We run a hire fleet of 2 to 4 t excavators on demolition and recycling sites, and we pay for our own repairs. We need a hydraulic sorting grapple that can pick, sort and load, and turn on the arm.

1. Carry 500 kg.
2. Open to at least 950 mm between the cutting edges, with a bite 400 to 520 mm wide.
3. Grip with at least 7.5 kN at each edge when shut and 5 kN when fully open. Close within 1 s.
4. Turn either way without limit, at 15 rpm or more. Turn a full load lying 300 mm off the axis with the tool tilted 20°. If an edge catches while the arm swings, the tool must yield, not break.
5. Run from the arm's two oil circuits: 220 bar and 30 L/min for gripping (ISO 8434-1, 12S), 140 bar and 10 L/min for turning (10L). There is no electric supply.
6. Weigh at most 300 kg and stand at most 1,250 mm high when shut.
7. Fit the CW05 coupler: hook plates 20 mm thick, 176 mm apart inside. Some machines carry other couplers, so our workshop must be able to convert a tool without cutting or welding.
8. Stand being pressed onto a heap, fully open, with 15 kN spread over both edges.
9. Let rubble up to 30 mm fall through the shells, but not pieces over 50 mm.
10. Keep hold of its load if a hose bursts.
11. Work outdoors in rain and concrete dust. Cutting edges are changed on site with hand tools, and worn joints are renewed without machining the structure.
12. We want 300 a year, at a price of about €9,000 each. The maker cuts, welds and machines plate. There is no money for casting patterns or forging dies, and the maker can't cut internal gears.

## Design

**What the loads come to**

- Turning: 500 kg × 9.81 × 0.3 m × sin 20° = 500 Nm.
- Gripping: the edges swing 528 mm from their pivots, so 5 kN takes 2.6 kNm per shell.
- Pressing: 7.5 kN on each open edge, 335 mm outside its pivot, gives 2.5 kNm that tries to open the shell further.
- Holding: an outside load can raise the trapped oil to the holding valve's 280 bar. On an 80 mm bore that is 141 kN, more than the 110 kN of normal work.

**Closing two shells in little height**

1. *The cylinder lies across the frame.* It is 367 mm between eyes when retracted, and only 197 mm lies between the pivots and the frame's top plate. Standing upright, it would add at least 170 mm to a shut height of 1,118 mm and break the 1,250 mm limit.
2. *One cylinder and a link, not two cylinders.* Two of 60 mm bore would give the force, but they double the seals and hoses, and one shell could run ahead. The price aim settles it. The cylinder's base eye sits on the right main pin and its rod pushes the left shell. A link runs from the rod's pin to levers under the right pivot and turns that shell the opposite way. The shells drift about 4° apart half way, which I accept.
3. *Bore 80, rod 45.* 5,027 mm² × 22 N/mm² = 110 kN, or about 105 kN after seal friction. The arm is 63 mm open and 74 mm shut. With the link's ratio, each edge gets 105 × 63 / (2.25 × 528) = 5.6 kN open and 105 × 74 / (1.77 × 528) = 8.3 kN shut. The 85 mm stroke at 99 mm/s takes 0.86 s.
4. *The link is sized for a one-sided grip.* If only the right shell bites at holding pressure, the link pulls 141 × 74 / 66 = 158 kN. Its 20 × 50 mm shank then sees 158 MPa in S355. Two ribs under the frame guard it.

**Pressing on a heap without bending the linkage**

5. *Each open shell rests on the frame.* Its 70 mm tube lies against two horns of the 12 mm frame sides. They take 7.5 × 335 / 83 = 30 kN per shell, or 15 kN per horn, and the push bypasses the cylinder and link.

**Turning without end, and yielding**

6. *A bought ball slew ring with internal teeth, driven by an orbital motor.* A rotator hung on a swinging joint is cheaper, but it can't press or pry. A worm drive holds its angle but can't be driven backwards, so a caught edge would load its teeth until something broke.
7. *13 teeth drive 65, a 5 to 1 ratio.* The motor's 190 Nm becomes 950 Nm, or about 900 Nm after losses, against 500 needed. At 95 rpm the tool turns at 19 rpm. The tooth force is 190 Nm / 26 mm = 7.3 kN, and a 6008 bearing beside the pinion takes most of it off the motor's own bearings.
8. *A two-way relief cartridge at 170 bar lets the head slip* when an edge catches. The oil resists with 100 cm³ × 17 N/mm² / 2π × 5 = 1,350 Nm, and friction adds to that, so it takes about 1,600 Nm, or 3 kN at an open edge. There is no brake. Trapped oil holds the angle, and motor leakage lets it creep on a slope.
9. *Gripping oil crosses the axis through a rotary union.* Its stem floats on guide rings and is turned by one screw head in a fork, so play in the slew ring doesn't load its seals.

**Holding the load when a hose bursts**

10. *A counterbalance valve sits on the cylinder*, joined to the closing side by steel pipe. No hose or union seal holds the load. On opening, 30 L/min in pushes 44 L/min out, so the valve is rated for 60.

**Letting rubble out and keeping wear cheap**

11. *Eight 8 mm ribs at 46 mm pitch* leave 37 to 38 mm gaps. Two slotted combs per shell space them without a jig.
12. *Wear steel of 450 HB only for ribs, shell sides and blades.* Lugs, levers, combs and frame are S355, which serves the price. The two shell tubes are S690, which costs more: in a one-sided grip at holding pressure, the link twists the right one with 158 kN × 86 mm = 13.5 kNm. If one section took it all, that would be 310 MPa of shear, past the 205 MPa at which S355 yields but within the 398 MPa of S690.
13. *Blades are bolted* with five M16 screws, their nuts outside.
14. *Wear goes into pressed, case-hardened bushes, in the lugs and levers too, where a bare seat would need boring once it wore. Their 42 mm bores leave 2 × 15 × 15 = 450 mm² in a lever's weakest eye. Half the link's 158 kN gives 176 MPa there and the press fit adds about 70, against 355 in S355.* A screwed flag keeps each 35 mm pin from turning in its shell. Picked shims take up the weldments' tolerance.

**Changing couplers**

15. *The hook plates stand on their own base*, held to the head by twelve M14 bolts. Another coupler means another adapter.

**How 300 a year are made**

- Plate: laser or plasma, with no tooling. Thick lugs and eyes are bored afterwards.
- Head walls: two halves of 6 mm sheet, four bends each, inner radius 12 mm.
- Weldments: ring seats and pivot bosses are machined after welding. Lugs and levers are bored to 42 mm and welded on mandrels; the bushes pressed into them afterwards have 35.2 mm bores.
- Pins: 42CrMo4, turned, induction-hardened and ground.
- Cylinder: the barrel is honed after its port is welded on and before its cap goes in.
- Union: 42CrMo4 stem, ground and chromed; C45 housing with its bore and grooves turned in one chucking.
- Bought: motor, slew ring, bearing, valves, seals, hoses, couplings and fasteners.

**Hoses**

- Four guarded supply hoses leave one end of the head side by side. Their arm ends carry swivel nuts, DKOS 12S for gripping and DKOL 10L for turning; the model leaves these four ends out, because the hoses hang loose in it.
- Two short hoses cross the frame to the cylinder in half circles of at least 65 mm radius; 55 is allowed.

**Order of assembly**

1. Weld, machine and paint the structures. Tap the two ring-screw holes that the head's walls will cover before the walls go on.
2. Press in the bushes. Build the cylinder and union on the bench.
3. Screw the slew ring under the head. Lower in the drive and union from above and fit their pipes.
4. Set the head on the frame and drive the inner ring's screws from below. Fit the union's connection block.
5. Pin cylinder and link to the left shell, pass them into the frame, and fit shims and main pin.
6. Bring in the holding valve, connect the two short hoses, hang the right shell and pin the link.
7. Fit the covers, supply hoses and adapter, grease and bleed.

For service, ten grease nipples serve the joints, ring and gear. Bolted covers open the head and frame.

**Check against the brief**

| Need | Verdict |
|---|---|
| 500 kg | To be tested |
| Opening 950 mm, bite 400 to 520 mm | Met: 1,094 mm between edges, 974 at the side plates' toes; 470 wide |
| Grip 7.5 and 5 kN | To be tested: 8.3 and 5.6 kN before pin friction, so the open figure is the tight one. Friction may take a tenth of it; work it out first, and enlarge the bore or the lever's arm if it takes more |
| Close in 1 s | Not shown: 0.86 s at full flow, but the first oil must squeeze through the cushion's 0.1 mm gap. That delay has to be calculated, cold oil included; if it is too long, the cap needs a check valve past the cushion |
| Endless turning, 15 rpm, loaded on a slope | Met by calculation: 19 rpm, 900 Nm |
| Yield when caught | To be tested at 170 bar |
| Oil circuits | Met at the head: 12S ends for gripping and 10L for turning, and nothing electric; the matching arm ends aren't in the model yet |
| 300 kg | To be weighed: the pieces add up to 273 kg |
| 1,250 mm shut | Met: 1,118 mm over the blade bolts |
| Coupler, conversion | Plates met: 20 mm thick, 176 mm apart inside. Conversion met: twelve bolts free the adapter. The hook outline must still be compared with the CW05 drawing |
| 15 kN press | To be tested at the horns |
| 30 mm falls through, 50 mm stays | Met for lumps; flat pieces thinner than 37 mm can slip through even if they are longer than 50, and the solid blade carriers keep some fines. Question to the buyer: may such flat pieces fall? More cross bars would hold most of them, but add weight and clog |
| Burst hose | To be tested |
| Rain and dust | To be tested; a V-ring seals the slew gap and the head has drains |
| Repairs | Met: blades are bolted, and every pin sits and turns in pressed bushes |
| €9,000 | Not costed; served by one cylinder, cut plate, and wear steel only in ribs, shell sides and blades |

Three more weak spots remain. The 13.5 kNm twist of a one-sided grip also goes through the welds of the right shell's tube, and if they gave way the load could fall. How it divides among the levers' and ribs' welds, and what throats they need, must be worked out before release; the model sets no weld sizes. The right main pin carries the cylinder between its levers, and play in their bushes lets it bend before they support it. Its stress at the greatest play must be calculated first, and the pin made thicker if it would yield. I want strain tests of both. On opening, 44 L/min runs at 16.6 m/s through the narrowest drilled oilway, 7.5 mm wide, so back pressure must be measured.

design.py (build123d, millimetres) builds the pieces and their assembly, and ends with product, the parts list, where each made piece names the folder of its shop programs. Part 1 of 3:

FILE: design.py
"""Rotating sorting grapple with ribbed shells, for excavators of 2 to 4 t. Drawn fully open."""
from collections import namedtuple
from math import acos, asin, atan2, cos, degrees, dist, hypot, pi, radians, sin, tan

from build123d import *


def polar(r, angle, about=(0, 0)):
    return about[0] + r * cos(radians(angle)), about[1] + r * sin(radians(angle))


def circle_of(r, count, start=0):
    return [polar(r, start + 360 * k / count) for k in range(count)]


def corners(x, y, about=(0, 0)):
    return [(about[0] + i * x, about[1] + j * y) for i, j in ((1, 1), (-1, 1), (-1, -1), (1, -1))]


def row(pitch, count):
    return [pitch * (k - (count - 1) / 2) for k in range(count)]


# A drilled hole; a tapped one has its thread drawn at the major diameter.
Drill = namedtuple("Drill", "at along d depth tap pitch tap_depth", defaults=(0, 0, 0))
COARSE = {6: 1, 8: 1.25, 10: 1.5, 12: 1.75, 14: 2, 16: 2}
TAP_DRILL = {6: 5, 8: 6.8, 10: 8.5, 12: 10.2}
FINE = 1.5  # pitch of all oil ports, ISO 9974
X, Y, Z = Vector(1, 0, 0), Vector(0, 1, 0), Vector(0, 0, 1)


def tapped(at, along, m, deep):
    return Drill(at, along, TAP_DRILL[m], deep + 2 * COARSE[m] + 1, m, COARSE[m], deep)


def oil_port(at, along, m, deep=13):
    return Drill(at, along, m - FINE, deep + 3, m, FINE, deep)


# ---- Shells: x outward and y up from the pivot
PIVOT_X, PIVOT_Z = 212, 408
BACK_CENTRE, BACK_R = (155, -87), 180
BACK_X = BACK_CENTRE[0] + BACK_R
TUBE_AT, TUBE_D, TUBE_WALL, NOSE_R = (81, 26), 70, 8, 45
THROAT, TOE = (64, -190, -170), (275, -370)
SHELL_W, SIDE_T = 424, 10
INNER_W = SHELL_W - 2 * SIDE_T
RIB_T, RIB_PITCH, RIB_COUNT = 8, 46, 8
RIB_Y = row(RIB_PITCH, RIB_COUNT)
RIB_CORNER, RIB_ROOT, RIB_THROAT, RIB_HEEL, RIB_LAP = (123, 64, 26), (82, 6), (163, -108, -128), (301, -295), 52
COMB_T, COMB_DEPTH = 12, 32
SLOT_PLAY, COLLAR_PLAY = 0.4, 1  # room in laser-cut and in plasma-cut seats, which the weld fills
COMBS = [(43, 0), (0, -28)]  # angle round the back, and shift along it
BLADE_W, BLADE_H, BLADE_T, BLADE_BEVEL, BLADE_LAND = 470, 96, 12, 25, 2
CARRIER_T, CARRIER_FOOT, CARRIER_TOP, CARRIER_BEVEL = 15, 7, 147, 8
CARRIER_X = BACK_X - CARRIER_T
BLADE_BOLT, BLADE_HOLE, BLADE_SINK = 16, 17.5, 36
BLADE_BOLTS = [(x, 57) for x in row(88, 5)]
LUG_T, LUG_Y, LUG_R, LUG_CROWN = 20, 116, 48, (62, 48, 40)
LEVER_T, LEVER_R, LEVER_TIP_R, COLLAR_R = 15, 36, 38, 47
COLLAR_GAP = (-50, 76)  # the ribs take this sector of the tube
EYE_W, LINK_EYE_W, SIDE_PLAY = 50, 40, 1  # three levers hold the cylinder's eye and the link's between them
LEVER_SPAN = 3 * LEVER_T + EYE_W + LINK_EYE_W + 4 * SIDE_PLAY
LEVER_Y = (-LEVER_SPAN / 2, LEVER_T + EYE_W + 2 * SIDE_PLAY - LEVER_SPAN / 2, LEVER_SPAN / 2 - LEVER_T)  # front face of each lever
CYLINDER_Y, LINK_Y = ((a + LEVER_T + b) / 2 for a, b in zip(LEVER_Y, LEVER_Y[1:]))
LONG_ARM, LONG_ANGLE, SHORT_ARM, SHORT_ANGLE = 82, 138, 87, -58  # the cylinder's arm is 63 open, 82 half way and 74 shut
LONG_PIN, SHORT_PIN = polar(LONG_ARM, LONG_ANGLE), polar(SHORT_ARM, SHORT_ANGLE)
SWING, STROKE = 63.06, 85.1  # open to blade on blade
TUBE_VENT = [Drill((-TUBE_D / 2, 0, INNER_W / 2 - LINK_Y), X, 4, TUBE_WALL + 2)]  # open between two levers, and plug-welded once the shell has cooled

# ---- Pins, bushes and link
PIN_D, PIN_PLAY, PIN_WELD, BUSH_D, BUSH_PRESS = 35, 0.08, 4, 42, 0.05
BUSH_BORE = PIN_D + 0.1  # it closes by 0.04 when the bush is pressed in
LUG_BORE = PIN_D + 0.2  # in the lugs' and levers' bushes: room for what the welding jig leaves out of line
FLAG_T, FLAG_R, FLAG_REACH, FLAG_TIP_R, FLAG_ANGLE = 8, 24, 38, 11, 53
UPPER_FLAG_ANGLE, LOWER_FLAG_ANGLE = 20, 50
LUG_SCREW, LONG_SCREW, SHORT_SCREW = polar(FLAG_REACH, FLAG_ANGLE), polar(FLAG_REACH, UPPER_FLAG_ANGLE, LONG_PIN), polar(FLAG_REACH, LOWER_FLAG_ANGLE, SHORT_PIN)
PIN_THREAD, PIN_THREAD_L, SPLIT_PIN_D, SPLIT_PIN_FROM_END = 24, 28, 5, 8
MAIN_PIN_L = FLAG_T + 2 * (LUG_Y + LUG_T) - 0.5
UPPER_PIN_L, LOWER_PIN_L = (FLAG_T + LEVER_SPAN / 2 + 2 - y for y in LEVER_Y[:2])
PIN_RELIEF = (PIN_THREAD - 2.4, MAIN_PIN_L, MAIN_PIN_L + 3.15)  # diameter, from and to
SPLIT_PIN_HOLE = [Drill((-PIN_THREAD / 2, 0, MAIN_PIN_L + PIN_THREAD_L - SPLIT_PIN_FROM_END), X, SPLIT_PIN_D, PIN_THREAD + 2)]
NIPPLE_WELL_D, NIPPLE_WELL, PIN_GREASE = 20, 12, FLAG_T + LINK_Y - LEVER_Y[1]  # the lower pin's nipple is sunk out of the load's way
BOSS_D, BOSS_L, BOSS_GREASE = 60, 40, 8  # the nipple stands in the middle of a gap of 23
SHIM_BORE, SHIM_T, END_FLOAT = 36, 2.5, 0.5
BOSS_Y = LUG_Y - SHIM_T - END_FLOAT - BOSS_L
EYE_BUSH_L, GREASE_GROOVE_W, GREASE_GROOVE_DEPTH = 24, 3.15, 0.6  # an eye's two bushes take their grease from the gap between them
LINK_T, LINK_W, LINK_R, LINK_BLEND, LINK_STEP, LINK_STEP_R, LINK_NIPPLE = 20, 50, 42, (58, 60), 46, 4, 135
UPPER = (-PIVOT_X - LONG_PIN[0], PIVOT_Z + LONG_PIN[1])
LOWER = (PIVOT_X + SHORT_PIN[0], PIVOT_Z + SHORT_PIN[1])
LINK_L = dist(UPPER, LOWER)

# ---- Frame: x and y from the middle between the pivots
FRAME_T, FRAME_Y, FRAME_TOP, FRAME_FOOT, FRAME_X, FRAME_NOSE_R = 12, 105, 197, -43, 180, 42
OPEN_STOP = [(*TUBE_AT, -TUBE_D / 2), (64, 66, 8), (36, 90, -15)]  # a horn behind each lug, from the pivot: seat for the open shell's tube, tip, root
FRAME_IN = FRAME_Y - FRAME_T
WINDOW, WINDOW_R, WINDOW_UP = (304, 142), 20, 87
SEAT_T, SEAT_Y, SEAT_OPENINGS = 10, FRAME_IN + 4, [(200, 106), (254, 58)]
FRAME_COVER, FRAME_COVER_SCREWS = (274, 126), corners(118, 47)
TOP_PLATE, TOP_T, PLATE_T = (366, 236), 12, 15
STEM_HOLE, SCALLOP_R = 50, 15  # the gear drains round the stem; the scallops keep the weld off the seat screws
BOTTOM_PLATE, BOTTOM_T = (2 * FRAME_X, 240), 8
LINK_SLOT, LEVER_SLOT, SLOT_R = LINK_T + 8, (106, -15, 85), 8  # the levers' slot: its start and its two sides
DRIVER_HOLE, DRIVER_SLOT_FROM = 20, -24  # a straight driver reaches each screw in the top plate and the connection block
GUARD_T, GUARD_X, GUARD_DEPTH, GUARD_NOSE_R = 8, (18, LEVER_SLOT[0]), 34, 10  # a rib on each side of the link
TOP_Z = PIVOT_Z + FRAME_TOP
RING_SEAT_Z = TOP_Z + TOP_T
RING_SEAT_BORE, RING_SEAT_FLATS, SPIGOT_H, PILOT_PLAY = 264, 226, 2, 0.06

# ---- Slew ring and its drive
RING_D, RING_H = 400, 38
RING_BORE, RACE_D, BALL_D, BALLS = 340, 336, 16, 54
INNER_D, INNER_H, INNER_PILOT, RING_OFFSET = 332, 39, 278, 6
OUTER_SCREWS, INNER_SCREWS = circle_of(187, 12), circle_of(150, 12)
UNDER_WALLS = [OUTER_SCREWS[1], OUTER_SCREWS[-1]]  # tapped before the head's walls go on; the walls' foot seam stops 16 short of each hole
BESIDE_WALLS = [p for p in OUTER_SCREWS if p not in UNDER_WALLS]
ABOVE_PLATE = [p for p in INNER_SCREWS if abs(p[1]) < TOP_PLATE[1] / 2]
BESIDE_PLATE = [p for p in INNER_SCREWS if p not in ABOVE_PLATE]
INNER_Z = RING_SEAT_Z + PLATE_T - SPIGOT_H
OUTER_Z = INNER_Z + RING_OFFSET
MODULE, PINION_TEETH, RING_TEETH, SHIFT, BACKLASH, PRESSURE = 4, 13, 65, 0.4, 0.3, 20
MOTOR_X = MODULE * (RING_TEETH - PINION_TEETH) / 2
PINION_TIP_D = MODULE * (PINION_TEETH + 2 + 2 * SHIFT)
PINION_W, PINION_COLLAR, PINION_COLLAR_D, PINION_L = 31, 4, 45, 51
BEARING_BORE, BEARING_D, BEARING_W = 40, 68, 15  # 6008
SHAFT_D, SHAFT_L, KEY_W, KEY_H, KEY_L, KEYWAY = 25, 55, 8, 7, 32, 15.8  # DIN 6885
CAP_D, CAP_T, CAP_SPIGOT = 36, 4, 6
MOTOR_PILOT, MOTOR_PILOT_H, MOTOR_HOLE, MOTOR_SCREWS = 82.55, 8, 13.5, circle_of(53.2, 2)  # SAE A two-bolt flange
MOTOR_WAIST, MOTOR_EAR_R, MOTOR_FLANGE, MOTOR_D, MOTOR_L, MOTOR_TURN = 96, 12, 16, 86, 141, 33
MOTOR_M, MOTOR_PORTS, MOTOR_PAD, MOTOR_PORT_UP = 22, (-18, 18), 52, 44
MOUNT_T, MOUNT_SPIGOT, MOUNT_BORE, MOUNT_RECESS, END_PLAY = 15, 80, 60, MOTOR_PILOT_H + 0.5, 1.5


def on_base(x, y):
    """Where a point of the motor's plan lies on the head's base."""
    return polar(y, MOTOR_TURN + 90, polar(x, MOTOR_TURN, (MOTOR_X, 0)))


MOUNT_SCREWS = [on_base(*p) for p in MOTOR_SCREWS]


# ---- Head
BASE_Z = OUTER_Z + RING_H - SPIGOT_H
FLOOR_Z = BASE_Z + PLATE_T
WALL_T, WALL_H = 6, 159
DRAINS, DRAIN = row(160, 2), (20, 8)  # notches in the foot of the back wall
BEND_R = 12
HEAD_PLAN = [(-152, -85), (-125, -138), (125, -138), (177, -84)]  # the front half, from the left
HEAD_LEFT, HEAD_FRONT = HEAD_PLAN[0][0], HEAD_PLAN[1][1]
HEAD_COVER, PORT_COVER, COVER_T, COVER_UP, COVER_R = (200, 110), (152, 110), 5, 60, 10
COVER_ROWS = 41
HEAD_COVER_SCREWS, PORT_COVER_SCREWS = corners(85, COVER_ROWS), corners(62, COVER_ROWS)
RELIEF_HOLE = 30
HEAD_WINDOW, PORT_WINDOW, JAW_HOLE, TURN_HOLE, WELD_NUT_HOLE = (156, 54), (114, 52), 24, 20, 14
GUSSET, GUSSET_T, GUSSET_SNIPE, GUSSET_Y = 36, 8, 8, 76
FLANGE_Z, FLANGE_T, FLANGE_LIP = FLOOR_Z + WALL_H, 20, 12
FLANGE_PLAN = [(214, 128), (162, 180)]
FLANGE_BOLTS = [(x, y) for y in (-160, 160) for x in row(94, 4)] + corners(197, 55)
FLANGE_HOLE = 15.5
ADAPTER_Z = FLANGE_Z + FLANGE_T
CHEEK_T, CHEEK_GAP = 20, 176  # CW05 coupler
CHEEK = [(-177, 0, 0), (199, 0, 0), (197, 20, 4), (147, 65, -14), (145, 84, -12), (195, 94, 4), (178, 111, 11), (128, 114, 19), (90, 90, -19),
         (4, 70, 67), (-28, 58, 84), (-150, 130, -57), (-154, 97, -24), (-153, 135, 13), (-172, 105, 48)]
MOTOR_Z = FLOOR_Z + MOUNT_T
PINION_Z = BASE_Z - PINION_COLLAR - PINION_W

# ---- Rotary union and valve block
PORT_UP, GALLERY = 65, 11
PORT_Z = FLOOR_Z + PORT_UP
UNION_D, UNION_H, UNION_FLAT, UNION_SPIGOT, UNION_SPIGOT_H = 100, 112, 38, 56, 6
UNION_SCREWS = [polar(38, a) for a in (-90, 0, 90)]
STEM_D, STEM_PLAY, GALLERY_D, GALLERY_W, GALLERY_LEAD, STEM_WAY, STEM_WAY_D = 45, 0.06, 39, 8, (2.5, 0.9), 11, 10  # the lead-ins are 20 degrees
# The stem floats: it runs in two guide rings, hangs by its collar under the cover, and is turned by one screw head in its block's fork
UNION_BORE, UNION_GALLERY_D, UNION_GALLERY_W, UNION_CLEAR, UNION_CLEAR_TO = STEM_D + 0.3, STEM_D + 5, 9, STEM_D + 2, 18
STEM_COLLAR_D, STEM_COLLAR, COLLAR_SEAT_D, COLLAR_SEAT, BLOCK_GAP = 54, 4, 56, 5, 3
STEM_Z = TOP_Z - BLOCK_GAP
STEM_L = FLOOR_Z + UNION_H - (COLLAR_SEAT - STEM_COLLAR) / 2 - STEM_Z
SEAL_GROOVE_D, SEAL_GROOVE_W, GUIDE_GROOVE_D, GUIDE_GROOVE_W = STEM_D + 11, 4.2, STEM_D + 3, 9.7  # the seals' grooves are to ISO 7425-2
UNION_SEALS, UNION_GUIDES = [PORT_UP + 2 * GALLERY * k for k in (-1, 0, 1)], (28, 98)
STEM_GALLERIES = [(side * STEM_WAY, PORT_Z - STEM_Z + side * GALLERY) for side in (1, -1)]
STEM_SCREWS, BLOCK_SCREW = [(0, -14), (0, 14)], (0, 39)
JAW_PORTS, TURN_PORTS, VALVE_SCREWS = [(-14, GALLERY), (14, -GALLERY)], (-44, 44), [(25, 15), (-25, -15)]
VALVE_T, VALVE_W, VALVE_H, RELIEF_X, VALVE_SINK = 60, 150, 60, -22, 12
JAW_M, TURN_M, RELIEF_M, OIL_WAY = 16, 14, 22, 8
RELIEF_CHAMBER, RELIEF_LAND = (19, 37), (13, 48)  # the cartridge's cavity: diameter and depth; a 60 degree cone leads its nose seal into the reamed land
PLUG_M, PLUG_L = 12, 10  # DIN 906
FACE_SEAL_D, FACE_SEAL_DEPTH = 16, 1.9
BLOCK_W, BLOCK_Y, BLOCK_T, BLOCK_PORT_X, BLOCK_PORT_DOWN, STEM_SINK = 65, (-25, 45), 35, 18, 20, 9
FORK_W, FORK_DEPTH, FORK_Y = 16.5, 10, BLOCK_SCREW[1] - 2
LONG_COUPLING, SHORT_COUPLING, NUT_L, LONG_FERRULE, SHORT_FERRULE = 78, 20, 20, 74, 34
DN8, DN10, GUARD_WIRE, GUARD_PITCH = 15, 16.5, 2.5, 9  # outside diameters of compact two-wire hose
PIPE_D, PIPE_WALL, PIPE_BEND, PIPE_Z, PIPE_SOCKET = 10, 1.5, 22, FLANGE_Z + 2, 12
STUD_H, BANJO_OUT, BANJO_H = 28, 15, 40
PIPE_ENDS = [((RELIEF_X - UNION_FLAT, y, PORT_Z + VALVE_H / 2 + STUD_H - PIPE_SOCKET), (*on_base(x, MOTOR_PAD + BANJO_OUT), MOTOR_Z + MOTOR_PORT_UP + BANJO_H - PIPE_SOCKET))
             for y, x in zip(TURN_PORTS, MOTOR_PORTS)]

# ---- Cylinder 80/45: z along it from the base pin
CYLINDER_L = dist((PIVOT_X, PIVOT_Z), UPPER)
CYLINDER_RISE = degrees(atan2(UPPER[1] - PIVOT_Z, PIVOT_X - UPPER[0]))
BORE, BARREL_D, ROD_D, ROD_PLAY, JAW_BAR, HOLDING_BAR = 80, 95, 45, 0.1, 220, 280
EYE_R, EYE_FOOT, EYE_BEVEL = 36, 39, 11  # the weld fills the bevel on the rod and on the cap's neck
CAP_FROM, BARREL_FROM, CAP_TO, SEAM_BEVEL, SEAM_ROOT = 62, 110, 116, 4, 1  # the cap's seam is welded right through, on its spigot
PISTON_FROM = CAP_TO + 3  # the shells meet their stops before the piston meets the cap
CUSHION_D, CUSHION_PLAY, CUSHION_L, CUSHION_DEPTH = 20, 0.2, 14, 38  # the rod's tip throttles the last 11 mm of opening
BARREL_L, GLAND_THREAD, GLAND_THREAD_L = 194, 84, 20
BARREL_TO = BARREL_FROM + BARREL_L
PISTON_L, PISTON_PLAY, ROD_THREAD, ROD_THREAD_L, ROD_SEAT_D, ROD_SEAL_AT = 45, 0.4, 30, 30, 32, 38
PISTON_SEAL_D, PISTON_SEAL_W, WEAR_RING_D, WEAR_RING_W, WEAR_RINGS = BORE - 8, 12, BORE - 3, 10, (3, 32)
PISTON_LOCK = WEAR_RINGS[0] + WEAR_RING_W / 2  # under the guide strip on the cap's side, clear of the seal
ROD_L = CYLINDER_L - EYE_FOOT - PISTON_FROM
GLAND_L, GLAND_NOSE_D, GLAND_NOSE, GLAND_FLANGE, GLAND_O_RING, GLAND_BORE = 62, 62, 18, 10, 24, ROD_D + 0.2
GLAND_FROM = BARREL_TO + GLAND_FLANGE - GLAND_L
GUIDE_D, GUIDE_L, ROD_SEAL, WIPER = 50, 30, (53, 34, 41.5), (53, 54, 59)  # a groove's diameter, from and to
SEAL_W, SEAL_SQUEEZE = 6, 0.6
WIPER_MOUTH, WIPER_H = 50.5, 8  # the wiper's housing is to ISO 6195, type A: its lip stands in the open mouth
PORT_SIZE, PORT_TOP, CAP_PORT, ROD_PORT = 28, 63, 85, GLAND_FROM + 9
GLAND_LOCK = BARREL_L - 9
# The holding valve sits on the rod's port; a steel pipe joins it to the cap's, so that no hose holds the load
HOLDING_W, HOLDING_Y, HOLDING_PORTS, HOLDING_NUT = 36, (-18, 90), (30, 66), 20
CYLINDER_PIPE_D, CYLINDER_PIPE_WALL = 12, 2
CYLINDER_PIPE_FROM = CAP_PORT + BANJO_H - PIPE_SOCKET
CYLINDER_PIPE_L = ROD_PORT - HOLDING_Y[1] - HOLDING_NUT + PIPE_SOCKET - CYLINDER_PIPE_FROM

# ---- Drilled holes
BOSS_HOLES = [Drill((BOSS_D / 2, 0, BOSS_GREASE), -X, 5, 14, 6, 1, 12)]
EYE_HOLES = [Drill((0, EYE_R, EYE_W / 2), -Y, 5, 17, 6, 1, 8)]
LINK_HOLES = [Drill((*polar(LINK_R, LINK_NIPPLE), LINK_EYE_W / 2), -Vector(polar(1, LINK_NIPPLE)), 5, 23, 6, 1, 8)]  # where the pulled eye bends least
PIN_OUTLET = -50  # from the flag: square to the link half way through the swing, where the pin bends least
LOWER_PIN_HOLES = [Drill((0, 0, NIPPLE_WELL), Z, 5, PIN_GREASE + 2 - NIPPLE_WELL, 6, 1, 8),
                   Drill((*polar(PIN_D / 2, PIN_OUTLET), PIN_GREASE), -Vector(polar(1, PIN_OUTLET)), 3, PIN_D / 2)]
GEAR_GREASE, GEAR_GREASE_R, GEAR_GREASE_Z = 75, MODULE * RING_TEETH / 2 + 3, (SPIGOT_H + PLATE_T) / 2  # from the base's rim, and down onto the ring's teeth
GEAR_GREASE_HOLES = [Drill((*polar(RING_D / 2, GEAR_GREASE), GEAR_GREASE_Z), -Vector(polar(1, GEAR_GREASE)), 7, RING_D / 2 - GEAR_GREASE_R, 8, 1, 8),
                     Drill((*polar(GEAR_GREASE_R, GEAR_GREASE), 0), Z, 5, GEAR_GREASE_Z)]
LOCK_HOLE = Drill((BARREL_D / 2, 0, GLAND_LOCK), -X, 4.2, 10, 5, 0.8, 8)
BARREL_OIL_HOLE = Drill((BARREL_D / 2, 0, ROD_PORT - BARREL_FROM), -X, OIL_WAY, 10)
CAP_OIL_HOLE = Drill((BARREL_D / 2, 0, CAP_PORT), -X, OIL_WAY, BARREL_D / 2 - 6)
PISTON_HOLES = [Drill((WEAR_RING_D / 2, 0, PISTON_LOCK), -X, 6.8, 30, 8, 1.25, 27),
                *[Drill((*p, 0), Z, 8, 8) for p in circle_of(27, 2, 90)]]  # for a pin spanner: the piston is tightened to 400 Nm before it is locked
GLAND_HOLES = [Drill((*p, GLAND_L), -Z, 6, 6) for p in circle_of(36, 4, 45)]
PORT_HOLES = [oil_port((PORT_TOP, 0, 0), -X, JAW_M, 20)]  # open right through, so that the oil hole under it is drilled after welding
STEM_PLUGS = [oil_port((x, 0, STEM_L), -Z, PLUG_M, 12) for x, _ in STEM_GALLERIES]
VALVE_PLUG = oil_port((RELIEF_X, VALVE_W / 2, 0), -Y, PLUG_M)
STEM_HOLES = [*STEM_PLUGS, *[Drill((x, 0, z), way, STEM_WAY_D, STEM_L / 2 + 1.5) for x, _ in STEM_GALLERIES for z, way in ((0, Z), (STEM_L, -Z))],
              *[Drill((x / STEM_WAY * GALLERY_D / 2, 0, z), -x / STEM_WAY * X, 7.5, GALLERY_D / 2 - STEM_WAY) for x, z in STEM_GALLERIES],
              *[tapped((*p, 0), Z, 8, 16) for p in STEM_SCREWS]]
UNION_HOLES = [*[Drill((-UNION_FLAT, y, PORT_UP + z), X, OIL_WAY, 25) for y, z in JAW_PORTS],
               *[tapped((-UNION_FLAT, y, PORT_UP + z), X, 10, 14) for y, z in VALVE_SCREWS],
               *[Drill((*p, z), way, 11, UNION_H / 2 + 2) for p in UNION_SCREWS for z, way in ((0, Z), (UNION_H, -Z))]]
VALVE_FACE_HOLES = [*[oil_port((-VALVE_T, y, z), X, JAW_M) for y, z in JAW_PORTS], *[Drill((-VALVE_T, y, z), X, OIL_WAY, VALVE_T + 1) for y, z in JAW_PORTS],
                    *[oil_port((-VALVE_T, y, 0), X, TURN_M) for y in TURN_PORTS], *[Drill((-VALVE_T, y, 0), X, OIL_WAY, VALVE_T + RELIEF_X) for y in TURN_PORTS],
                    *[Drill((-VALVE_T, y, z), X, 11, VALVE_T + 1) for y, z in VALVE_SCREWS]]
RELIEF_PORT = oil_port((RELIEF_X, -VALVE_W / 2, 0), Y, RELIEF_M, 15)
VALVE_CROSS_HOLES = [*[oil_port((RELIEF_X, y, VALVE_H / 2), -Z, TURN_M) for y in TURN_PORTS], *[Drill((RELIEF_X, y, VALVE_H / 2), -Z, OIL_WAY, VALVE_H / 2) for y in TURN_PORTS],
                     VALVE_PLUG, Drill((RELIEF_X, RELIEF_LAND[1] - VALVE_W / 2, 0), Y, 6, 46), Drill((RELIEF_X, VALVE_W / 2, 0), -Y, 6, 59)]
BLOCK_TOP_HOLES = [*[Drill((x, 0, 0), -Z, STEM_WAY_D, BLOCK_PORT_DOWN + 3) for x, _ in STEM_GALLERIES], *[Drill((*p, 0), -Z, 9, BLOCK_T + 1) for p in STEM_SCREWS]]
BLOCK_PORTS = [oil_port((side * BLOCK_PORT_X, BLOCK_Y[1], -BLOCK_PORT_DOWN), -Y, JAW_M) for side in (1, -1)]
BLOCK_WAYS = [Drill(port.at, way.normalized(), OIL_WAY, way.length) for port, (x, _) in zip(BLOCK_PORTS, STEM_GALLERIES) for way in [Vector(x, 0, -BLOCK_PORT_DOWN) - port.at]]


# ---- Sketch helpers
def belt(*wheels):
    """An outline drawn anticlockwise round circles (x, y, r): r is negative in a hollow and 0 at a sharp corner."""
    spans = []
    for (x0, y0, r0), (x1, y1, r1) in zip(wheels, wheels[1:] + wheels[:1]):
        heading = degrees(atan2(y1 - y0, x1 - x0) - asin((r1 - r0) / hypot(x1 - x0, y1 - y0)))
        spans.append((polar(r0, heading - 90, (x0, y0)), polar(r1, heading - 90, (x1, y1)), heading))
    with BuildSketch() as sketch:
        with BuildLine():
            for (_, _, r), before, after in zip(wheels, spans[-1:] + spans, spans):
                if r:
                    TangentArc(before[1], after[0], tangent=polar(1, before[2]))
                Line(after[0], after[1])
        make_face()
    return sketch.sketch


def half_section(points):
    """The half section of a turned piece about z, from (diameter, z) corners."""
    with BuildSketch(Plane.XZ) as sketch:
        Polygon(*[(d / 2, z) for d, z in points], align=None)
    return sketch.sketch


def sleeve(bore, d, z0, z1):
    return half_section([(bore, z0), (d, z0), (d, z1), (bore, z1)])


def hexagon(across, z):
    with BuildSketch(Plane.XY.offset(z)) as sketch:
        RegularPolygon(across / 2, 6, major_radius=False)
    return sketch.sketch


def drill(holes):
    """Drills and taps these holes in the part that is being built."""
    for h in holes:
        mouth = [(h.tap, -2), (h.tap, h.tap_depth), (h.d, h.tap_depth)] if h.tap else [(h.d, -2)]
        section = half_section([(0, -2), *mouth, (h.d, h.depth), (0, h.depth + 0.3 * h.d)])
        place = Plane(h.at, z_dir=h.along)
        revolve(place.location * section, Axis(h.at, h.along), mode=Mode.SUBTRACT)


def bore_chamfer(part, d, size=0.5):
    """The mouths of all bores of this diameter get their lead-in."""
    chamfer([e for e in part.edges().filter_by(GeomType.CIRCLE) if abs(e.radius - d / 2) < 0.01], size)


def half_tooth(teeth, r, backlash=0):
    """Half the angle that an outer involute tooth takes at radius r."""
    pitch_r = MODULE * teeth / 2
    pressure = [acos(pitch_r * cos(radians(PRESSURE)) / radius) for radius in (pitch_r, r)]
    thickness = MODULE * (pi / 2 + 2 * SHIFT * tan(radians(PRESSURE))) - backlash
    return degrees(thickness / 2 / pitch_r + tan(pressure[0]) - pressure[0] - tan(pressure[1]) + pressure[1])


def pinion_gap():
    tip_r = PINION_TIP_D / 2
    root_r = tip_r - 2.25 * MODULE
    flank = [polar(r, 180 / PINION_TEETH - half_tooth(PINION_TEETH, r, BACKLASH)) for r in (root_r + MODULE * k for k in (0.5, 0.8, 1.2, 1.7, 2.3))]
    with BuildSketch() as sketch:
        with BuildLine():
            Line((root_r, 0), (root_r, 0.1 * MODULE))
            TangentArc((root_r, 0.1 * MODULE), flank[0], tangent=(0, 1))
            Spline(*flank)
            Polyline(flank[-1], (tip_r + 1, flank[-1][1]), (tip_r + 1, 0))
            mirror(about=Plane.XZ)
        make_face()
    return sketch.sketch


def ring_gap(mouth_r, root_r):
    flank = [polar(r, half_tooth(RING_TEETH, r)) for r in (mouth_r, (mouth_r + root_r) / 2, root_r)]
    with BuildSketch() as sketch:
        with BuildLine():
            ThreePointArc(*flank)
            for x, y in (flank[0], flank[-1]):
                Line((x, 0), (x, y))
            mirror(about=Plane.XZ)
        make_face()
    return sketch.sketch


# ---- Shells
def make_shell_side():
    step = CARRIER_TOP - PIVOT_Z
    outline = belt((*TOE, 0), (CARRIER_X, CARRIER_FOOT + CARRIER_BEVEL - PIVOT_Z, 0), (CARRIER_X, step, 0), (BACK_X, step, 0),
                   (*BACK_CENTRE, BACK_R), (*TUBE_AT, NOSE_R), THROAT)
    with BuildPart() as side:
        extrude(outline, SIDE_T)
    return side.part


def comb_places():
    """The middle of each comb's outer edge, x pointing out of the shell."""
    return [Pos(*BACK_CENTRE) * Rot(0, 0, angle) * Pos(BACK_R, shift) for angle, shift in COMBS]


def make_rib():
    step = CARRIER_TOP - PIVOT_Z
    outline = belt((CARRIER_X, step - RIB_LAP, 0), (CARRIER_X, step, 0), (BACK_X, step, 0), (*BACK_CENTRE, BACK_R), RIB_CORNER,
                   (*TUBE_AT, 0), (*RIB_ROOT, 0), RIB_THROAT, (*RIB_HEEL, 0))
    with BuildPart() as rib:
        with BuildSketch():
            add(outline)
            with Locations(TUBE_AT):
                Circle(TUBE_D / 2, mode=Mode.SUBTRACT)
            with Locations(*comb_places()):
                Rectangle(COMB_DEPTH, COMB_T + SLOT_PLAY, mode=Mode.SUBTRACT)
        extrude(amount=RIB_T)
    return rib.part


def make_comb():
    with BuildPart() as comb:
        with BuildSketch():
            Rectangle(INNER_W, COMB_DEPTH, align=(Align.CENTER, Align.MIN))
            with Locations(*[(y, 0) for y in RIB_Y]):
                Rectangle(RIB_T + SLOT_PLAY, COMB_DEPTH, mode=Mode.SUBTRACT)
        extrude(amount=COMB_T)
    return comb.part


def make_shell_tube():
    with BuildPart() as tube:
        revolve(sleeve(TUBE_D - 2 * TUBE_WALL, TUBE_D, 0, INNER_W), Axis.Z)
        drill(TUBE_VENT)
    return tube.part


def edge_strip(section, hole):
    with BuildSketch(Plane.YZ) as profile:
        Polygon(*section, align=None)
    with BuildSketch() as holes:
        with Locations(*BLADE_BOLTS):
            Circle(hole / 2)
    return profile.sketch, holes.sketch


def make_blade_carrier():
    profile, holes = edge_strip([(CARRIER_FOOT + CARRIER_BEVEL, 0), (CARRIER_TOP, 0), (CARRIER_TOP, CARRIER_T), (CARRIER_FOOT, CARRIER_T)], BLADE_HOLE)
    with BuildPart() as carrier:
        extrude(profile, BLADE_W / 2, both=True)
        extrude(holes, CARRIER_T, mode=Mode.SUBTRACT)
        with Locations(*BLADE_BOLTS):
            Cone(BLADE_SINK / 2, 0, BLADE_SINK / 2, align=(Align.CENTER, Align.CENTER, Align.MIN), mode=Mode.SUBTRACT)
    return carrier.part


def make_blade():
    profile, holes = edge_strip([(0, 0), (BLADE_H, 0), (BLADE_H, BLADE_T), (BLADE_BEVEL, BLADE_T), (0, BLADE_LAND)], BLADE_HOLE)
    with BuildPart() as blade:
        extrude(profile, BLADE_W / 2, both=True)
        extrude(holes, BLADE_T, mode=Mode.SUBTRACT)
    return blade.part


def shell_arm(wheels, thickness, pins, screws):
    """A plate that clasps the shell's tube and carries pins."""
    outline = belt(*wheels)
    with BuildPart() as arm:
        with BuildSketch():
            add(outline)
            Polygon(TUBE_AT, *[polar(3 * TUBE_D, a, TUBE_AT) for a in COLLAR_GAP], align=None, mode=Mode.SUBTRACT)
            with Locations(polar(COLLAR_PLAY / 2, sum(COLLAR_GAP) / 2, TUBE_AT)):  # pushed home against the tube
                Circle((TUBE_D + COLLAR_PLAY) / 2, mode=Mode.SUBTRACT)
            with Locations(*pins):
                Circle(BUSH_D / 2, mode=Mode.SUBTRACT)
            for screw in screws:
                with Locations(screw):
                    Circle(10 / 2, mode=Mode.SUBTRACT)  # M10
        extrude(amount=thickness)
        bore_chamfer(arm, BUSH_D)
    return arm.part


def make_hinge_lug():
    return shell_arm([(0, 0, LUG_R), (*TUBE_AT, COLLAR_R), LUG_CROWN], LUG_T, [(0, 0)], [LUG_SCREW])


def make_inner_lug():
    return shell_arm([(0, 0, LEVER_R), (*TUBE_AT, COLLAR_R)], LEVER_T, [(0, 0)], [])


def make_long_lever():
    return shell_arm([(0, 0, LEVER_R), (*TUBE_AT, COLLAR_R), (*LONG_PIN, LEVER_TIP_R)], LEVER_T, [(0, 0), LONG_PIN], [LONG_SCREW])


def make_short_lever():
    return shell_arm([(0, 0, LEVER_R), (*SHORT_PIN, LEVER_TIP_R), (*TUBE_AT, COLLAR_R)], LEVER_T, [(0, 0), SHORT_PIN], [SHORT_SCREW])


# ---- Pins, bushes and link
def pin_profile(length, threaded=False):
    d = PIN_D - PIN_PLAY
    shank = [(d - 2 * PIN_WELD, 0), (d, PIN_WELD), (d, length - 2), (d - 3, length)]
    end, (root, _, relief) = length + PIN_THREAD_L, PIN_RELIEF
    return shank + threaded * [(root, length), (root, relief), (PIN_THREAD, relief), (PIN_THREAD, end - 1.2), (root, end)]


def solid_section(profile):
    return half_section([(0, profile[0][1]), *profile, (0, profile[-1][1])])


def make_main_pin():
    with BuildPart() as pin:
        revolve(solid_section(pin_profile(MAIN_PIN_L, threaded=True)), Axis.Z)
        drill(SPLIT_PIN_HOLE)
    return pin.part


def make_upper_pin():
    with BuildPart() as pin:
        revolve(solid_section(pin_profile(UPPER_PIN_L)), Axis.Z)
    return pin.part


def make_lower_pin():
    with BuildPart() as pin:
        revolve(solid_section(pin_profile(LOWER_PIN_L)), Axis.Z)
        revolve(sleeve(0, NIPPLE_WELL_D, 0, NIPPLE_WELL), Axis.Z, mode=Mode.SUBTRACT)
        drill(LOWER_PIN_HOLES)
    return pin.part


def make_pin_flag():
    outline = belt((0, 0, FLAG_R), (FLAG_REACH, 0, FLAG_TIP_R))
    with BuildPart() as flag:
        with BuildSketch():
            add(outline)
            Circle((PIN_D + 0.3) / 2, mode=Mode.SUBTRACT)
            with Locations((FLAG_REACH, 0)):
                Circle(11 / 2, mode=Mode.SUBTRACT)
        extrude(amount=FLAG_T)
    return flag.part


def bush_profiles(length, bore=BUSH_BORE):
    d = BUSH_D + BUSH_PRESS
    return [(d - 1, 0), (d, 1), (d, length - 1), (d - 1, length)], [(bore + 1, 0), (bore, 0.5), (bore, length - 0.5), (bore + 1, length)]


def bush_hole(at):
    return [Drill((BUSH_D / 2, 0, at), -X, 3, 5)]


def bush(length, grease_at=None, bore=BUSH_BORE):
    outside, inside = bush_profiles(length, bore)
    with BuildPart() as part:
        revolve(half_section(outside + inside[::-1]), Axis.Z)
        if grease_at:
            groove = grease_at - GREASE_GROOVE_W / 2, grease_at + GREASE_GROOVE_W / 2
            revolve(sleeve(BUSH_D - 2 * GREASE_GROOVE_DEPTH, BUSH_D + 1, *groove), Axis.Z, mode=Mode.SUBTRACT)
            revolve(sleeve(0, PIN_D + 2 * GREASE_GROOVE_DEPTH, *groove), Axis.Z, mode=Mode.SUBTRACT)
            drill(bush_hole(grease_at))
    return part.part


def make_pivot_bush():
    return bush(BOSS_L, BOSS_GREASE)


def make_eye_bush():
    return bush(EYE_BUSH_L)


def make_link_bush():
    return bush(LINK_EYE_W, LINK_EYE_W / 2)


def make_lug_bush():
    return bush(LUG_T, bore=LUG_BORE)


def make_lever_bush():
    return bush(LEVER_T, bore=LUG_BORE)


def link_outline():
    x, r = LINK_BLEND
    y = LINK_W / 2 + r
    return belt((0, 0, LINK_R), (x, -y, -r), (LINK_L - x, -y, -r), (LINK_L, 0, LINK_R), (LINK_L - x, y, -r), (x, y, -r))


def make_link():
    outline = link_outline()
    with BuildPart() as link:
        extrude(outline, LINK_EYE_W)
        with BuildSketch(Plane.XZ):
            with Locations((LINK_L / 2, 0), (LINK_L / 2, LINK_EYE_W)):
                RectangleRounded(LINK_L - 2 * LINK_STEP, LINK_EYE_W - LINK_T, LINK_STEP_R)
        extrude(amount=LINK_R, both=True, mode=Mode.SUBTRACT)
        with Locations((0, 0), (LINK_L, 0)):
            Hole(BUSH_D / 2)
        bore_chamfer(link, BUSH_D)
        drill(LINK_HOLES)
    return link.part


# ---- Frame
def make_frame_side():
    right = [(FRAME_X, FRAME_FOOT, 0), (PIVOT_X, 0, FRAME_NOSE_R), *[(PIVOT_X + x, y, r) for x, y, r in OPEN_STOP], (FRAME_X, FRAME_TOP, 0)]
    outline = belt(*right, *[(-x, y, r) for x, y, r in right[::-1]])
    with BuildPart() as side:
        with BuildSketch():
            add(outline)
            with Locations((0, WINDOW_UP)):
                RectangleRounded(*WINDOW, WINDOW_R, mode=Mode.SUBTRACT)
            with Locations((-PIVOT_X, 0), (PIVOT_X, 0)):
                Circle((BOSS_D + SLOT_PLAY) / 2, mode=Mode.SUBTRACT)
        extrude(amount=FRAME_T)
    return side.part


def make_cover_seat():
    with BuildPart() as seat:
        with BuildSketch():
            RectangleRounded(WINDOW[0] - SLOT_PLAY, WINDOW[1] - SLOT_PLAY, WINDOW_R - SLOT_PLAY / 2)
            for opening in SEAT_OPENINGS:
                RectangleRounded(*opening, COVER_R, mode=Mode.SUBTRACT)
            with Locations(*FRAME_COVER_SCREWS):
                Circle(12 / 2, mode=Mode.SUBTRACT)  # M12
        extrude(amount=SEAT_T)
    return seat.part


def cover_outline(size, screws):
    with BuildSketch() as sketch:
        RectangleRounded(*size, COVER_R)
        with Locations(*screws):
            Circle(13 / 2, mode=Mode.SUBTRACT)
    return sketch.sketch


def make_frame_cover():
    with BuildPart() as cover:
        extrude(cover_outline(FRAME_COVER, FRAME_COVER_SCREWS), COVER_T)
    return cover.part


def make_top_plate():
    with BuildPart() as plate:
        with BuildSketch():
            RectangleRounded(*TOP_PLATE, 5)
            with Locations(*BESIDE_PLATE):
                Circle(SCALLOP_R, mode=Mode.SUBTRACT)
        extrude(amount=TOP_T)
        Hole(STEM_HOLE / 2)
        with Locations(*ABOVE_PLATE):
            Hole(13.5 / 2)
        with Locations(BLOCK_SCREW):
            Hole(10 / 2)  # M10
    return plate.part


def seat_opening():
    """Its flats lie on the top plate, which shuts the gear in."""
    with BuildSketch() as sketch:
        Circle(RING_SEAT_BORE / 2)
        Rectangle(INNER_D, RING_SEAT_FLATS, mode=Mode.INTERSECT)
    return sketch.sketch


def make_ring_seat():
    with BuildPart() as seat:
        revolve(sleeve(0, INNER_D, 0, PLATE_T - SPIGOT_H), Axis.Z)
        revolve(sleeve(0, INNER_PILOT - PILOT_PLAY, 0, PLATE_T), Axis.Z)
        extrude(seat_opening(), PLATE_T, mode=Mode.SUBTRACT)
        revolve(sleeve(0, RING_SEAT_BORE, PLATE_T - SPIGOT_H, PLATE_T), Axis.Z, mode=Mode.SUBTRACT)  # the pinion's cap passes over the flats
        with Locations(*INNER_SCREWS):
            Hole(13.5 / 2)
    return seat.part


def make_bottom_plate():
    start, near, far = LEVER_SLOT
    with BuildPart() as plate:
        with BuildSketch():
            RectangleRounded(*BOTTOM_PLATE, COVER_R)
            with Locations((start, near)):
                RectangleRounded(BOTTOM_PLATE[0], far - near, SLOT_R, align=Align.MIN, mode=Mode.SUBTRACT)
            with Locations((0, LINK_Y)):
                Rectangle(BOTTOM_PLATE[0], LINK_SLOT, align=(Align.MIN, Align.CENTER), mode=Mode.SUBTRACT)
            with Locations((0, DRIVER_SLOT_FROM)):
                RectangleRounded(DRIVER_HOLE, LINK_Y + LINK_SLOT / 2 - DRIVER_SLOT_FROM, SLOT_R, align=(Align.CENTER, Align.MIN), mode=Mode.SUBTRACT)
            with Locations(*[(x, y) for x, y in ABOVE_PLATE if x < start or y < near]):
                Circle(DRIVER_HOLE / 2, mode=Mode.SUBTRACT)
        extrude(amount=BOTTOM_T)
    return plate.part


def make_guard_rib():
    start, end = GUARD_X
    outline = belt((start, 0, 0), (start, -GUARD_T, 0), (end - GUARD_NOSE_R, GUARD_NOSE_R - GUARD_DEPTH, GUARD_NOSE_R), (end, 0, 0))
    with BuildPart() as rib:
        extrude(outline, GUARD_T)
    return rib.part


def make_pivot_boss():
    with BuildPart() as boss:
        revolve(sleeve(BUSH_D, BOSS_D, 0, BOSS_L), Axis.Z)
        chamfer(boss.edges().filter_by(GeomType.CIRCLE), 0.5)
        drill(BOSS_HOLES)
    return boss.part


# ---- Head and adapter
def make_head_base():
    with BuildPart() as base:
        revolve(sleeve(0, RING_D, SPIGOT_H, PLATE_T), Axis.Z)
        revolve(sleeve(0, RING_BORE - PILOT_PLAY, 0, PLATE_T), Axis.Z)
        Hole(UNION_SPIGOT / 2)
        with Locations((MOTOR_X, 0)):
            Hole(MOUNT_SPIGOT / 2)
        with Locations(*UNION_SCREWS):
            Hole(10 / 2)  # M10
        with Locations(*OUTER_SCREWS, *MOUNT_SCREWS):
            Hole(12 / 2)  # M12
        bore_chamfer(base, UNION_SPIGOT)
        bore_chamfer(base, MOUNT_SPIGOT)
        drill(GEAR_GREASE_HOLES)
    return base.part


def head_outline(inset):
    with BuildSketch() as sketch:
        Polygon(*HEAD_PLAN, *[(x, -y) for x, y in HEAD_PLAN[::-1]], align=None)
        if inset:
            offset(amount=-inset, kind=Kind.INTERSECTION)
        fillet(sketch.vertices(), max(BEND_R + WALL_T - inset, BEND_R))
    return sketch.sketch


def wall_holes(side):
    """Cover screws of the front (-1) or the back (1) half."""
    return [*[Drill((x, -side * HEAD_FRONT, COVER_UP + z), -side * Y, WELD_NUT_HOLE, WALL_T + 1) for x, z in HEAD_COVER_SCREWS],
            *[Drill((HEAD_LEFT, y, COVER_UP + z), X, WELD_NUT_HOLE, WALL_T + 1) for y, z in PORT_COVER_SCREWS if y * side > 0]]


def make_front_wall():
    with BuildPart() as wall:
        extrude(head_outline(0), WALL_H)
        extrude(head_outline(WALL_T), WALL_H, mode=Mode.SUBTRACT)
        split(bisect_by=Plane.XZ)
        with BuildSketch(Plane.XZ.offset(-HEAD_FRONT)):
            with Locations((0, COVER_UP)):
                RectangleRounded(*HEAD_WINDOW, COVER_R)
        extrude(amount=-WALL_T, mode=Mode.SUBTRACT)
        with BuildSketch(Plane.YZ.offset(HEAD_LEFT)):
            with Locations((0, PORT_UP)):
                RectangleRounded(*PORT_WINDOW, COVER_R)
        extrude(amount=WALL_T, mode=Mode.SUBTRACT)
        drill(wall_holes(-1))
    return wall.part


def make_back_wall():
    front = make_front_wall()
    with BuildPart() as wall:
        mirror(front, Plane.XZ)
        with BuildSketch(Plane.XZ.offset(HEAD_FRONT)):
            with Locations(*[(x, 0) for x in DRAINS]):
                SlotOverall(DRAIN[0], 2 * DRAIN[1])
        extrude(amount=WALL_T, mode=Mode.SUBTRACT)
    return wall.part


def make_gusset():
    outline = belt((GUSSET_SNIPE, 0, 0), (GUSSET, 0, 0), (GUSSET, 3, 0), (3, GUSSET, 0), (0, GUSSET, 0), (0, GUSSET_SNIPE, 0))
    with BuildPart() as gusset:
        extrude(outline, GUSSET_T)
    return gusset.part


def flange_outline():
    half = FLANGE_PLAN + [(-x, y) for x, y in FLANGE_PLAN[::-1]]
    with BuildSketch() as sketch:
        Polygon(*half, *[(-x, -y) for x, y in half], align=None)
        fillet(sketch.vertices(), 5)
        with Locations(*FLANGE_BOLTS):
            Circle(FLANGE_HOLE / 2, mode=Mode.SUBTRACT)
    return sketch.sketch


def make_head_flange():
    with BuildPart() as flange:
        extrude(flange_outline(), FLANGE_T)
        extrude(head_outline(FLANGE_LIP), FLANGE_T, mode=Mode.SUBTRACT)
    return flange.part


def make_adapter_base():
    with BuildPart() as base:
        extrude(flange_outline(), PLATE_T)
    return base.part


def make_adapter_cheek():
    with BuildPart() as cheek:
        extrude(belt(*CHEEK), CHEEK_T)
    return cheek.part


def make_front_cover():
    with BuildPart() as cover:
        extrude(cover_outline(HEAD_COVER, HEAD_COVER_SCREWS), COVER_T)
        with Locations((RELIEF_X - UNION_FLAT, PORT_UP - COVER_UP)):
            Hole(RELIEF_HOLE / 2)
    return cover.part


def make_back_cover():
    with BuildPart() as cover:
        extrude(cover_outline(HEAD_COVER, HEAD_COVER_SCREWS), COVER_T)
    return cover.part


def make_port_cover():
    with BuildPart() as cover:
        extrude(cover_outline(PORT_COVER, PORT_COVER_SCREWS), COVER_T)
        with BuildSketch():
            with Locations(*[(-y, PORT_UP - COVER_UP + z) for y, z in JAW_PORTS]):
                Circle(JAW_HOLE / 2)
            with Locations(*[(-y, PORT_UP - COVER_UP) for y in TURN_PORTS]):
                Circle(TURN_HOLE / 2)
        extrude(amount=COVER_T, mode=Mode.SUBTRACT)
    return cover.part


# ---- Slew drive
def mount_profiles():
    spigot, seat, recess = MOUNT_SPIGOT - PILOT_PLAY, BEARING_D - 0.01, MOTOR_PILOT + 0.05  # the seat is K7
    outside = [(spigot - 1, -BEARING_W), (spigot, 0.5 - BEARING_W), (spigot, 0)]
    inside = [(seat + 1, -BEARING_W), (seat, 0.5 - BEARING_W), (seat, END_PLAY), (MOUNT_BORE, END_PLAY),
              (MOUNT_BORE, MOUNT_T - MOUNT_RECESS), (recess, MOUNT_T - MOUNT_RECESS), (recess, MOUNT_T - 0.5), (recess + 1, MOUNT_T)]
    return outside, inside


def motor_oval():
    return belt(*[wheel for p in MOTOR_SCREWS for wheel in ((*p, MOTOR_EAR_R), (0, 0, MOTOR_WAIST / 2))])


def make_motor_mount():
    outside, inside = mount_profiles()
    with BuildPart() as mount:
        extrude(motor_oval(), MOUNT_T)
        revolve(solid_section(outside), Axis.Z)
        revolve(solid_section(inside), Axis.Z, mode=Mode.SUBTRACT)
        with Locations(*MOTOR_SCREWS):
            Hole(MOTOR_HOLE / 2)
    return mount.part


def pinion_profiles():
    hub, seat = BEARING_BORE + 0.01, PINION_W + PINION_COLLAR
    outside = [(PINION_TIP_D - 2, 0), (PINION_TIP_D, 1), (PINION_TIP_D, PINION_W - 1), (PINION_TIP_D - 2, PINION_W), (PINION_COLLAR_D, PINION_W),
               (PINION_COLLAR_D, seat), (hub, seat), (hub, PINION_L - 1), (hub - 1, PINION_L)]
    return outside, [(SHAFT_D + 1, 0), (SHAFT_D, 0.5), (SHAFT_D, PINION_L - 0.5), (SHAFT_D + 1, PINION_L)]


def make_pinion():
    outside, inside = pinion_profiles()
    gap = pinion_gap()
    with BuildPart() as pinion:
        revolve(half_section(outside + inside[::-1]), Axis.Z)
        with BuildSketch():
            with PolarLocations(0, PINION_TEETH, 180 / PINION_TEETH):
                add(gap)
        extrude(amount=PINION_W, mode=Mode.SUBTRACT)
        with BuildSketch():
            Rectangle(KEYWAY, KEY_W, align=(Align.MIN, Align.CENTER))
        extrude(amount=PINION_L, mode=Mode.SUBTRACT)
    return pinion.part


def pinion_cap_profile():
    spigot = SHAFT_D - 0.2
    return [(CAP_D - 1, 0), (CAP_D, 0.5), (CAP_D, CAP_T), (spigot, CAP_T), (spigot, CAP_T + CAP_SPIGOT - 0.5), (spigot - 1, CAP_T + CAP_SPIGOT)]


def make_pinion_cap():
    with BuildPart() as cap:
        revolve(solid_section(pinion_cap_profile()), Axis.Z)
        Hole(9 / 2)
    return cap.part


# ---- Rotary union, valve block and pipes
def union_profiles():
    spigot, foot, seat = UNION_SPIGOT - PILOT_PLAY, -UNION_SPIGOT_H, UNION_H - COLLAR_SEAT
    outside = [(spigot - 1, foot), (spigot, foot + 0.5), (spigot, 0), (UNION_D - 2, 0), (UNION_D, 1), (UNION_D, UNION_H - 1), (UNION_D - 2, UNION_H)]
    return outside, [(UNION_CLEAR + 1, foot), (UNION_CLEAR, foot + 0.5), (UNION_CLEAR, UNION_CLEAR_TO - 1), (UNION_BORE, UNION_CLEAR_TO), (UNION_BORE, seat - 1),
                     (UNION_BORE + 1.5, seat), (COLLAR_SEAT_D, seat), (COLLAR_SEAT_D, UNION_H - 0.5), (COLLAR_SEAT_D + 1, UNION_H)]

UNION_GROOVES = [*[(SEAL_GROOVE_D, z - SEAL_GROOVE_W / 2, z + SEAL_GROOVE_W / 2) for z in UNION_SEALS],
                 *[(GUIDE_GROOVE_D, z - GUIDE_GROOVE_W / 2, z + GUIDE_GROOVE_W / 2) for z in UNION_GUIDES],
                 *[(UNION_GALLERY_D, PORT_UP + z - UNION_GALLERY_W / 2, PORT_UP + z + UNION_GALLERY_W / 2) for _, z in JAW_PORTS]]


def make_union_housing():
    outside, inside = union_profiles()
    with BuildPart() as housing:
        revolve(half_section(outside + inside[::-1]), Axis.Z)
        for groove in UNION_GROOVES:
            revolve(sleeve(0, *groove), Axis.Z, mode=Mode.SUBTRACT)
        split(bisect_by=Plane.YZ.offset(-UNION_FLAT))
        drill(UNION_HOLES)
    return housing.part


def stem_profile():
    d, collar, (lead, dip) = STEM_D - STEM_PLAY, STEM_L - STEM_COLLAR, GALLERY_LEAD
    shank = [(d - 3, 0), (d, 4)]
    for z in sorted(z for _, z in STEM_GALLERIES):
        shank += [(d, z - GALLERY_W / 2 - lead), (d - 2 * dip, z - GALLERY_W / 2), (d - 2 * dip, z + GALLERY_W / 2), (d, z + GALLERY_W / 2 + lead)]
    return shank + [(d, collar), (STEM_COLLAR_D, collar), (STEM_COLLAR_D, STEM_L - 0.5), (STEM_COLLAR_D - 1, STEM_L)]


STEM_GROOVES = [*[(GALLERY_D, z - GALLERY_W / 2, z + GALLERY_W / 2) for _, z in STEM_GALLERIES],
                (STEM_D - 1, STEM_L - STEM_COLLAR - 2, STEM_L - STEM_COLLAR)]  # two galleries, and the grinding wheel's run-out


def make_union_stem():
    with BuildPart() as stem:
        revolve(solid_section(stem_profile()), Axis.Z)
        for d, z0, z1 in STEM_GROOVES:
            revolve(sleeve(d, STEM_D, z0, z1), Axis.Z, mode=Mode.SUBTRACT)
        drill(STEM_HOLES)
    return stem.part


def make_union_cover():
    with BuildPart() as cover:
        with BuildSketch():
            Circle(UNION_D / 2 - 1)
            split(bisect_by=Plane.YZ.offset(1 - UNION_FLAT))
            with Locations(*UNION_SCREWS):
                Circle(11 / 2, mode=Mode.SUBTRACT)
        extrude(amount=COVER_T)
    return cover.part


def relief_cavity():
    """(diameter, depth) corners below the thread."""
    (chamber, floor), (land, end) = RELIEF_CHAMBER, RELIEF_LAND
    lead = 1 / tan(radians(30))
    return [(chamber, 0), (chamber, floor), (land + 2, floor), (land, floor + lead), (land, end), (land - 0.5, end), (land - 0.5, end + 1.5)]


def make_valve_block():
    cavity = Plane(RELIEF_PORT.at, z_dir=RELIEF_PORT.along)
    with BuildPart() as block:
        Box(VALVE_T, VALVE_W, VALVE_H, align=(Align.MAX, Align.CENTER, Align.CENTER))
        with BuildSketch(Plane.YZ):
            with Locations(*JAW_PORTS):
                Circle(FACE_SEAL_D / 2)
        extrude(amount=-FACE_SEAL_DEPTH, mode=Mode.SUBTRACT)
        with BuildSketch(Plane.YZ.offset(-VALVE_T)):
            with Locations(*VALVE_SCREWS):
                Circle(18 / 2)
        extrude(amount=VALVE_SINK, mode=Mode.SUBTRACT)
        revolve(cavity.location * solid_section(relief_cavity()), Axis(RELIEF_PORT.at, RELIEF_PORT.along), mode=Mode.SUBTRACT)
        drill([*VALVE_FACE_HOLES, RELIEF_PORT, *VALVE_CROSS_HOLES])
    return block.part


def make_connection_block():
    front, back = BLOCK_Y
    with BuildPart() as block:
        with Locations((0, front)):
            Box(BLOCK_W, back - front, BLOCK_T, align=(Align.CENTER, Align.MIN, Align.MAX))
        with BuildSketch():
            with Locations(*[(x, 0) for x, _ in STEM_GALLERIES]):
                Circle(FACE_SEAL_D / 2)
        extrude(amount=-FACE_SEAL_DEPTH, mode=Mode.SUBTRACT)
        with BuildSketch():
            SlotCenterPoint((0, back), (0, FORK_Y), FORK_W)
        extrude(amount=-FORK_DEPTH, mode=Mode.SUBTRACT)
        with BuildSketch(Plane.XY.offset(-BLOCK_T)):
            with Locations(*STEM_SCREWS):
                Circle(15 / 2)
        extrude(amount=STEM_SINK, mode=Mode.SUBTRACT)
        drill(BLOCK_TOP_HOLES + BLOCK_PORTS + BLOCK_WAYS)
    return block.part


def pipe_legs():
    """Rise from the valve block, span, and fall to the motor; both pipes are alike."""
    start, end = PIPE_ENDS[0]
    return PIPE_Z - start[2], dist(start[:2], end[:2]), PIPE_Z - end[2]


def make_motor_pipe():
    rise, span, fall = pipe_legs()
    with BuildPart() as part:
        with BuildLine(Plane.XZ):
            FilletPolyline((0, 0), (0, rise), (span, rise), (span, rise - fall), radius=PIPE_BEND)
        with BuildSketch():
            Circle(PIPE_D / 2)
            Circle(PIPE_D / 2 - PIPE_WALL, mode=Mode.SUBTRACT)
        sweep()
    return part.part


# ---- Cylinder
def make_cylinder_eye():
    outline = belt((0, 0, EYE_R), (EYE_FOOT - 3, 3 - EYE_R, 3), (EYE_FOOT - 3, EYE_R - 3, 3))
    with BuildPart() as eye:
        extrude(outline, EYE_W)
        Hole(BUSH_D / 2)
        bore_chamfer(eye, BUSH_D)
        drill(EYE_HOLES)
    return eye.part


def cylinder_cap_profile():
    spigot, root = BORE - 0.1, BORE + 2 * SEAM_ROOT
    return [(ROD_D - 2 * EYE_BEVEL, EYE_FOOT), (ROD_D, EYE_FOOT + EYE_BEVEL), (ROD_D, CAP_FROM - 4), (ROD_D + 8, CAP_FROM), (BARREL_D - 6, CAP_FROM), (BARREL_D, CAP_FROM + 3),
            (BARREL_D, BARREL_FROM - SEAM_BEVEL), (root, BARREL_FROM), (spigot, BARREL_FROM), (spigot, CAP_TO - 1), (spigot - 2, CAP_TO)]


def cushion_profile():
    floor = CAP_TO - CUSHION_DEPTH
    return [(CUSHION_D - 2, floor), (CUSHION_D - 2, CAP_TO - CUSHION_L - 3), (CUSHION_D, CAP_TO - CUSHION_L - 2), (CUSHION_D, CAP_TO - 0.5), (CUSHION_D + 1, CAP_TO)]


def make_cylinder_cap():
    with BuildPart() as cap:
        revolve(solid_section(cylinder_cap_profile()), Axis.Z)
        revolve(solid_section(cushion_profile()), Axis.Z, mode=Mode.SUBTRACT)
        drill([CAP_OIL_HOLE])
    return cap.part


def barrel_profiles():
    thread, relief = BARREL_L - GLAND_THREAD_L, GLAND_THREAD + 0.4
    outside = [(BORE + 2 * SEAM_ROOT, 0), (BARREL_D, SEAM_BEVEL), (BARREL_D, BARREL_L - 0.5), (BARREL_D - 1, BARREL_L)]
    inside = [(BORE, 0), (BORE, thread - 5), (GLAND_THREAD - 1.6, thread - 2), (relief, thread - 2), (relief, thread + 1.15), (GLAND_THREAD, thread + 1.15), (GLAND_THREAD, BARREL_L)]
    return outside, inside


def make_barrel():
    outside, inside = barrel_profiles()
    with BuildPart() as barrel:
        revolve(half_section(outside + inside[::-1]), Axis.Z)
        drill([LOCK_HOLE, BARREL_OIL_HOLE])
    return barrel.part


def make_cylinder_port():
    with BuildPart() as port:
        with BuildSketch():
            Rectangle(PORT_TOP, PORT_SIZE, align=(Align.MIN, Align.CENTER))
            Circle(BARREL_D / 2, mode=Mode.SUBTRACT)
        extrude(amount=PORT_SIZE / 2, both=True)
        drill(PORT_HOLES)
    return port.part


def make_cylinder_pipe():
    with BuildPart() as pipe:
        revolve(sleeve(CYLINDER_PIPE_D - 2 * CYLINDER_PIPE_WALL, CYLINDER_PIPE_D, 0, CYLINDER_PIPE_L), Axis.Z)
    return pipe.part


def rod_profile():
    d, seat, tip = ROD_D - ROD_PLAY, ROD_SEAT_D - 0.05, CUSHION_D - CUSHION_PLAY
    return [(tip - 1.5, -CUSHION_L), (tip, 3 - CUSHION_L), (tip, 0), (ROD_THREAD - 3, 0), (ROD_THREAD, 1.5), (ROD_THREAD, ROD_THREAD_L + 1), (seat, ROD_THREAD_L + 3), (seat, PISTON_L),
            (d - 3, PISTON_L), (d, PISTON_L + 4), (d, ROD_L - EYE_BEVEL), (d - 2 * EYE_BEVEL, ROD_L)]
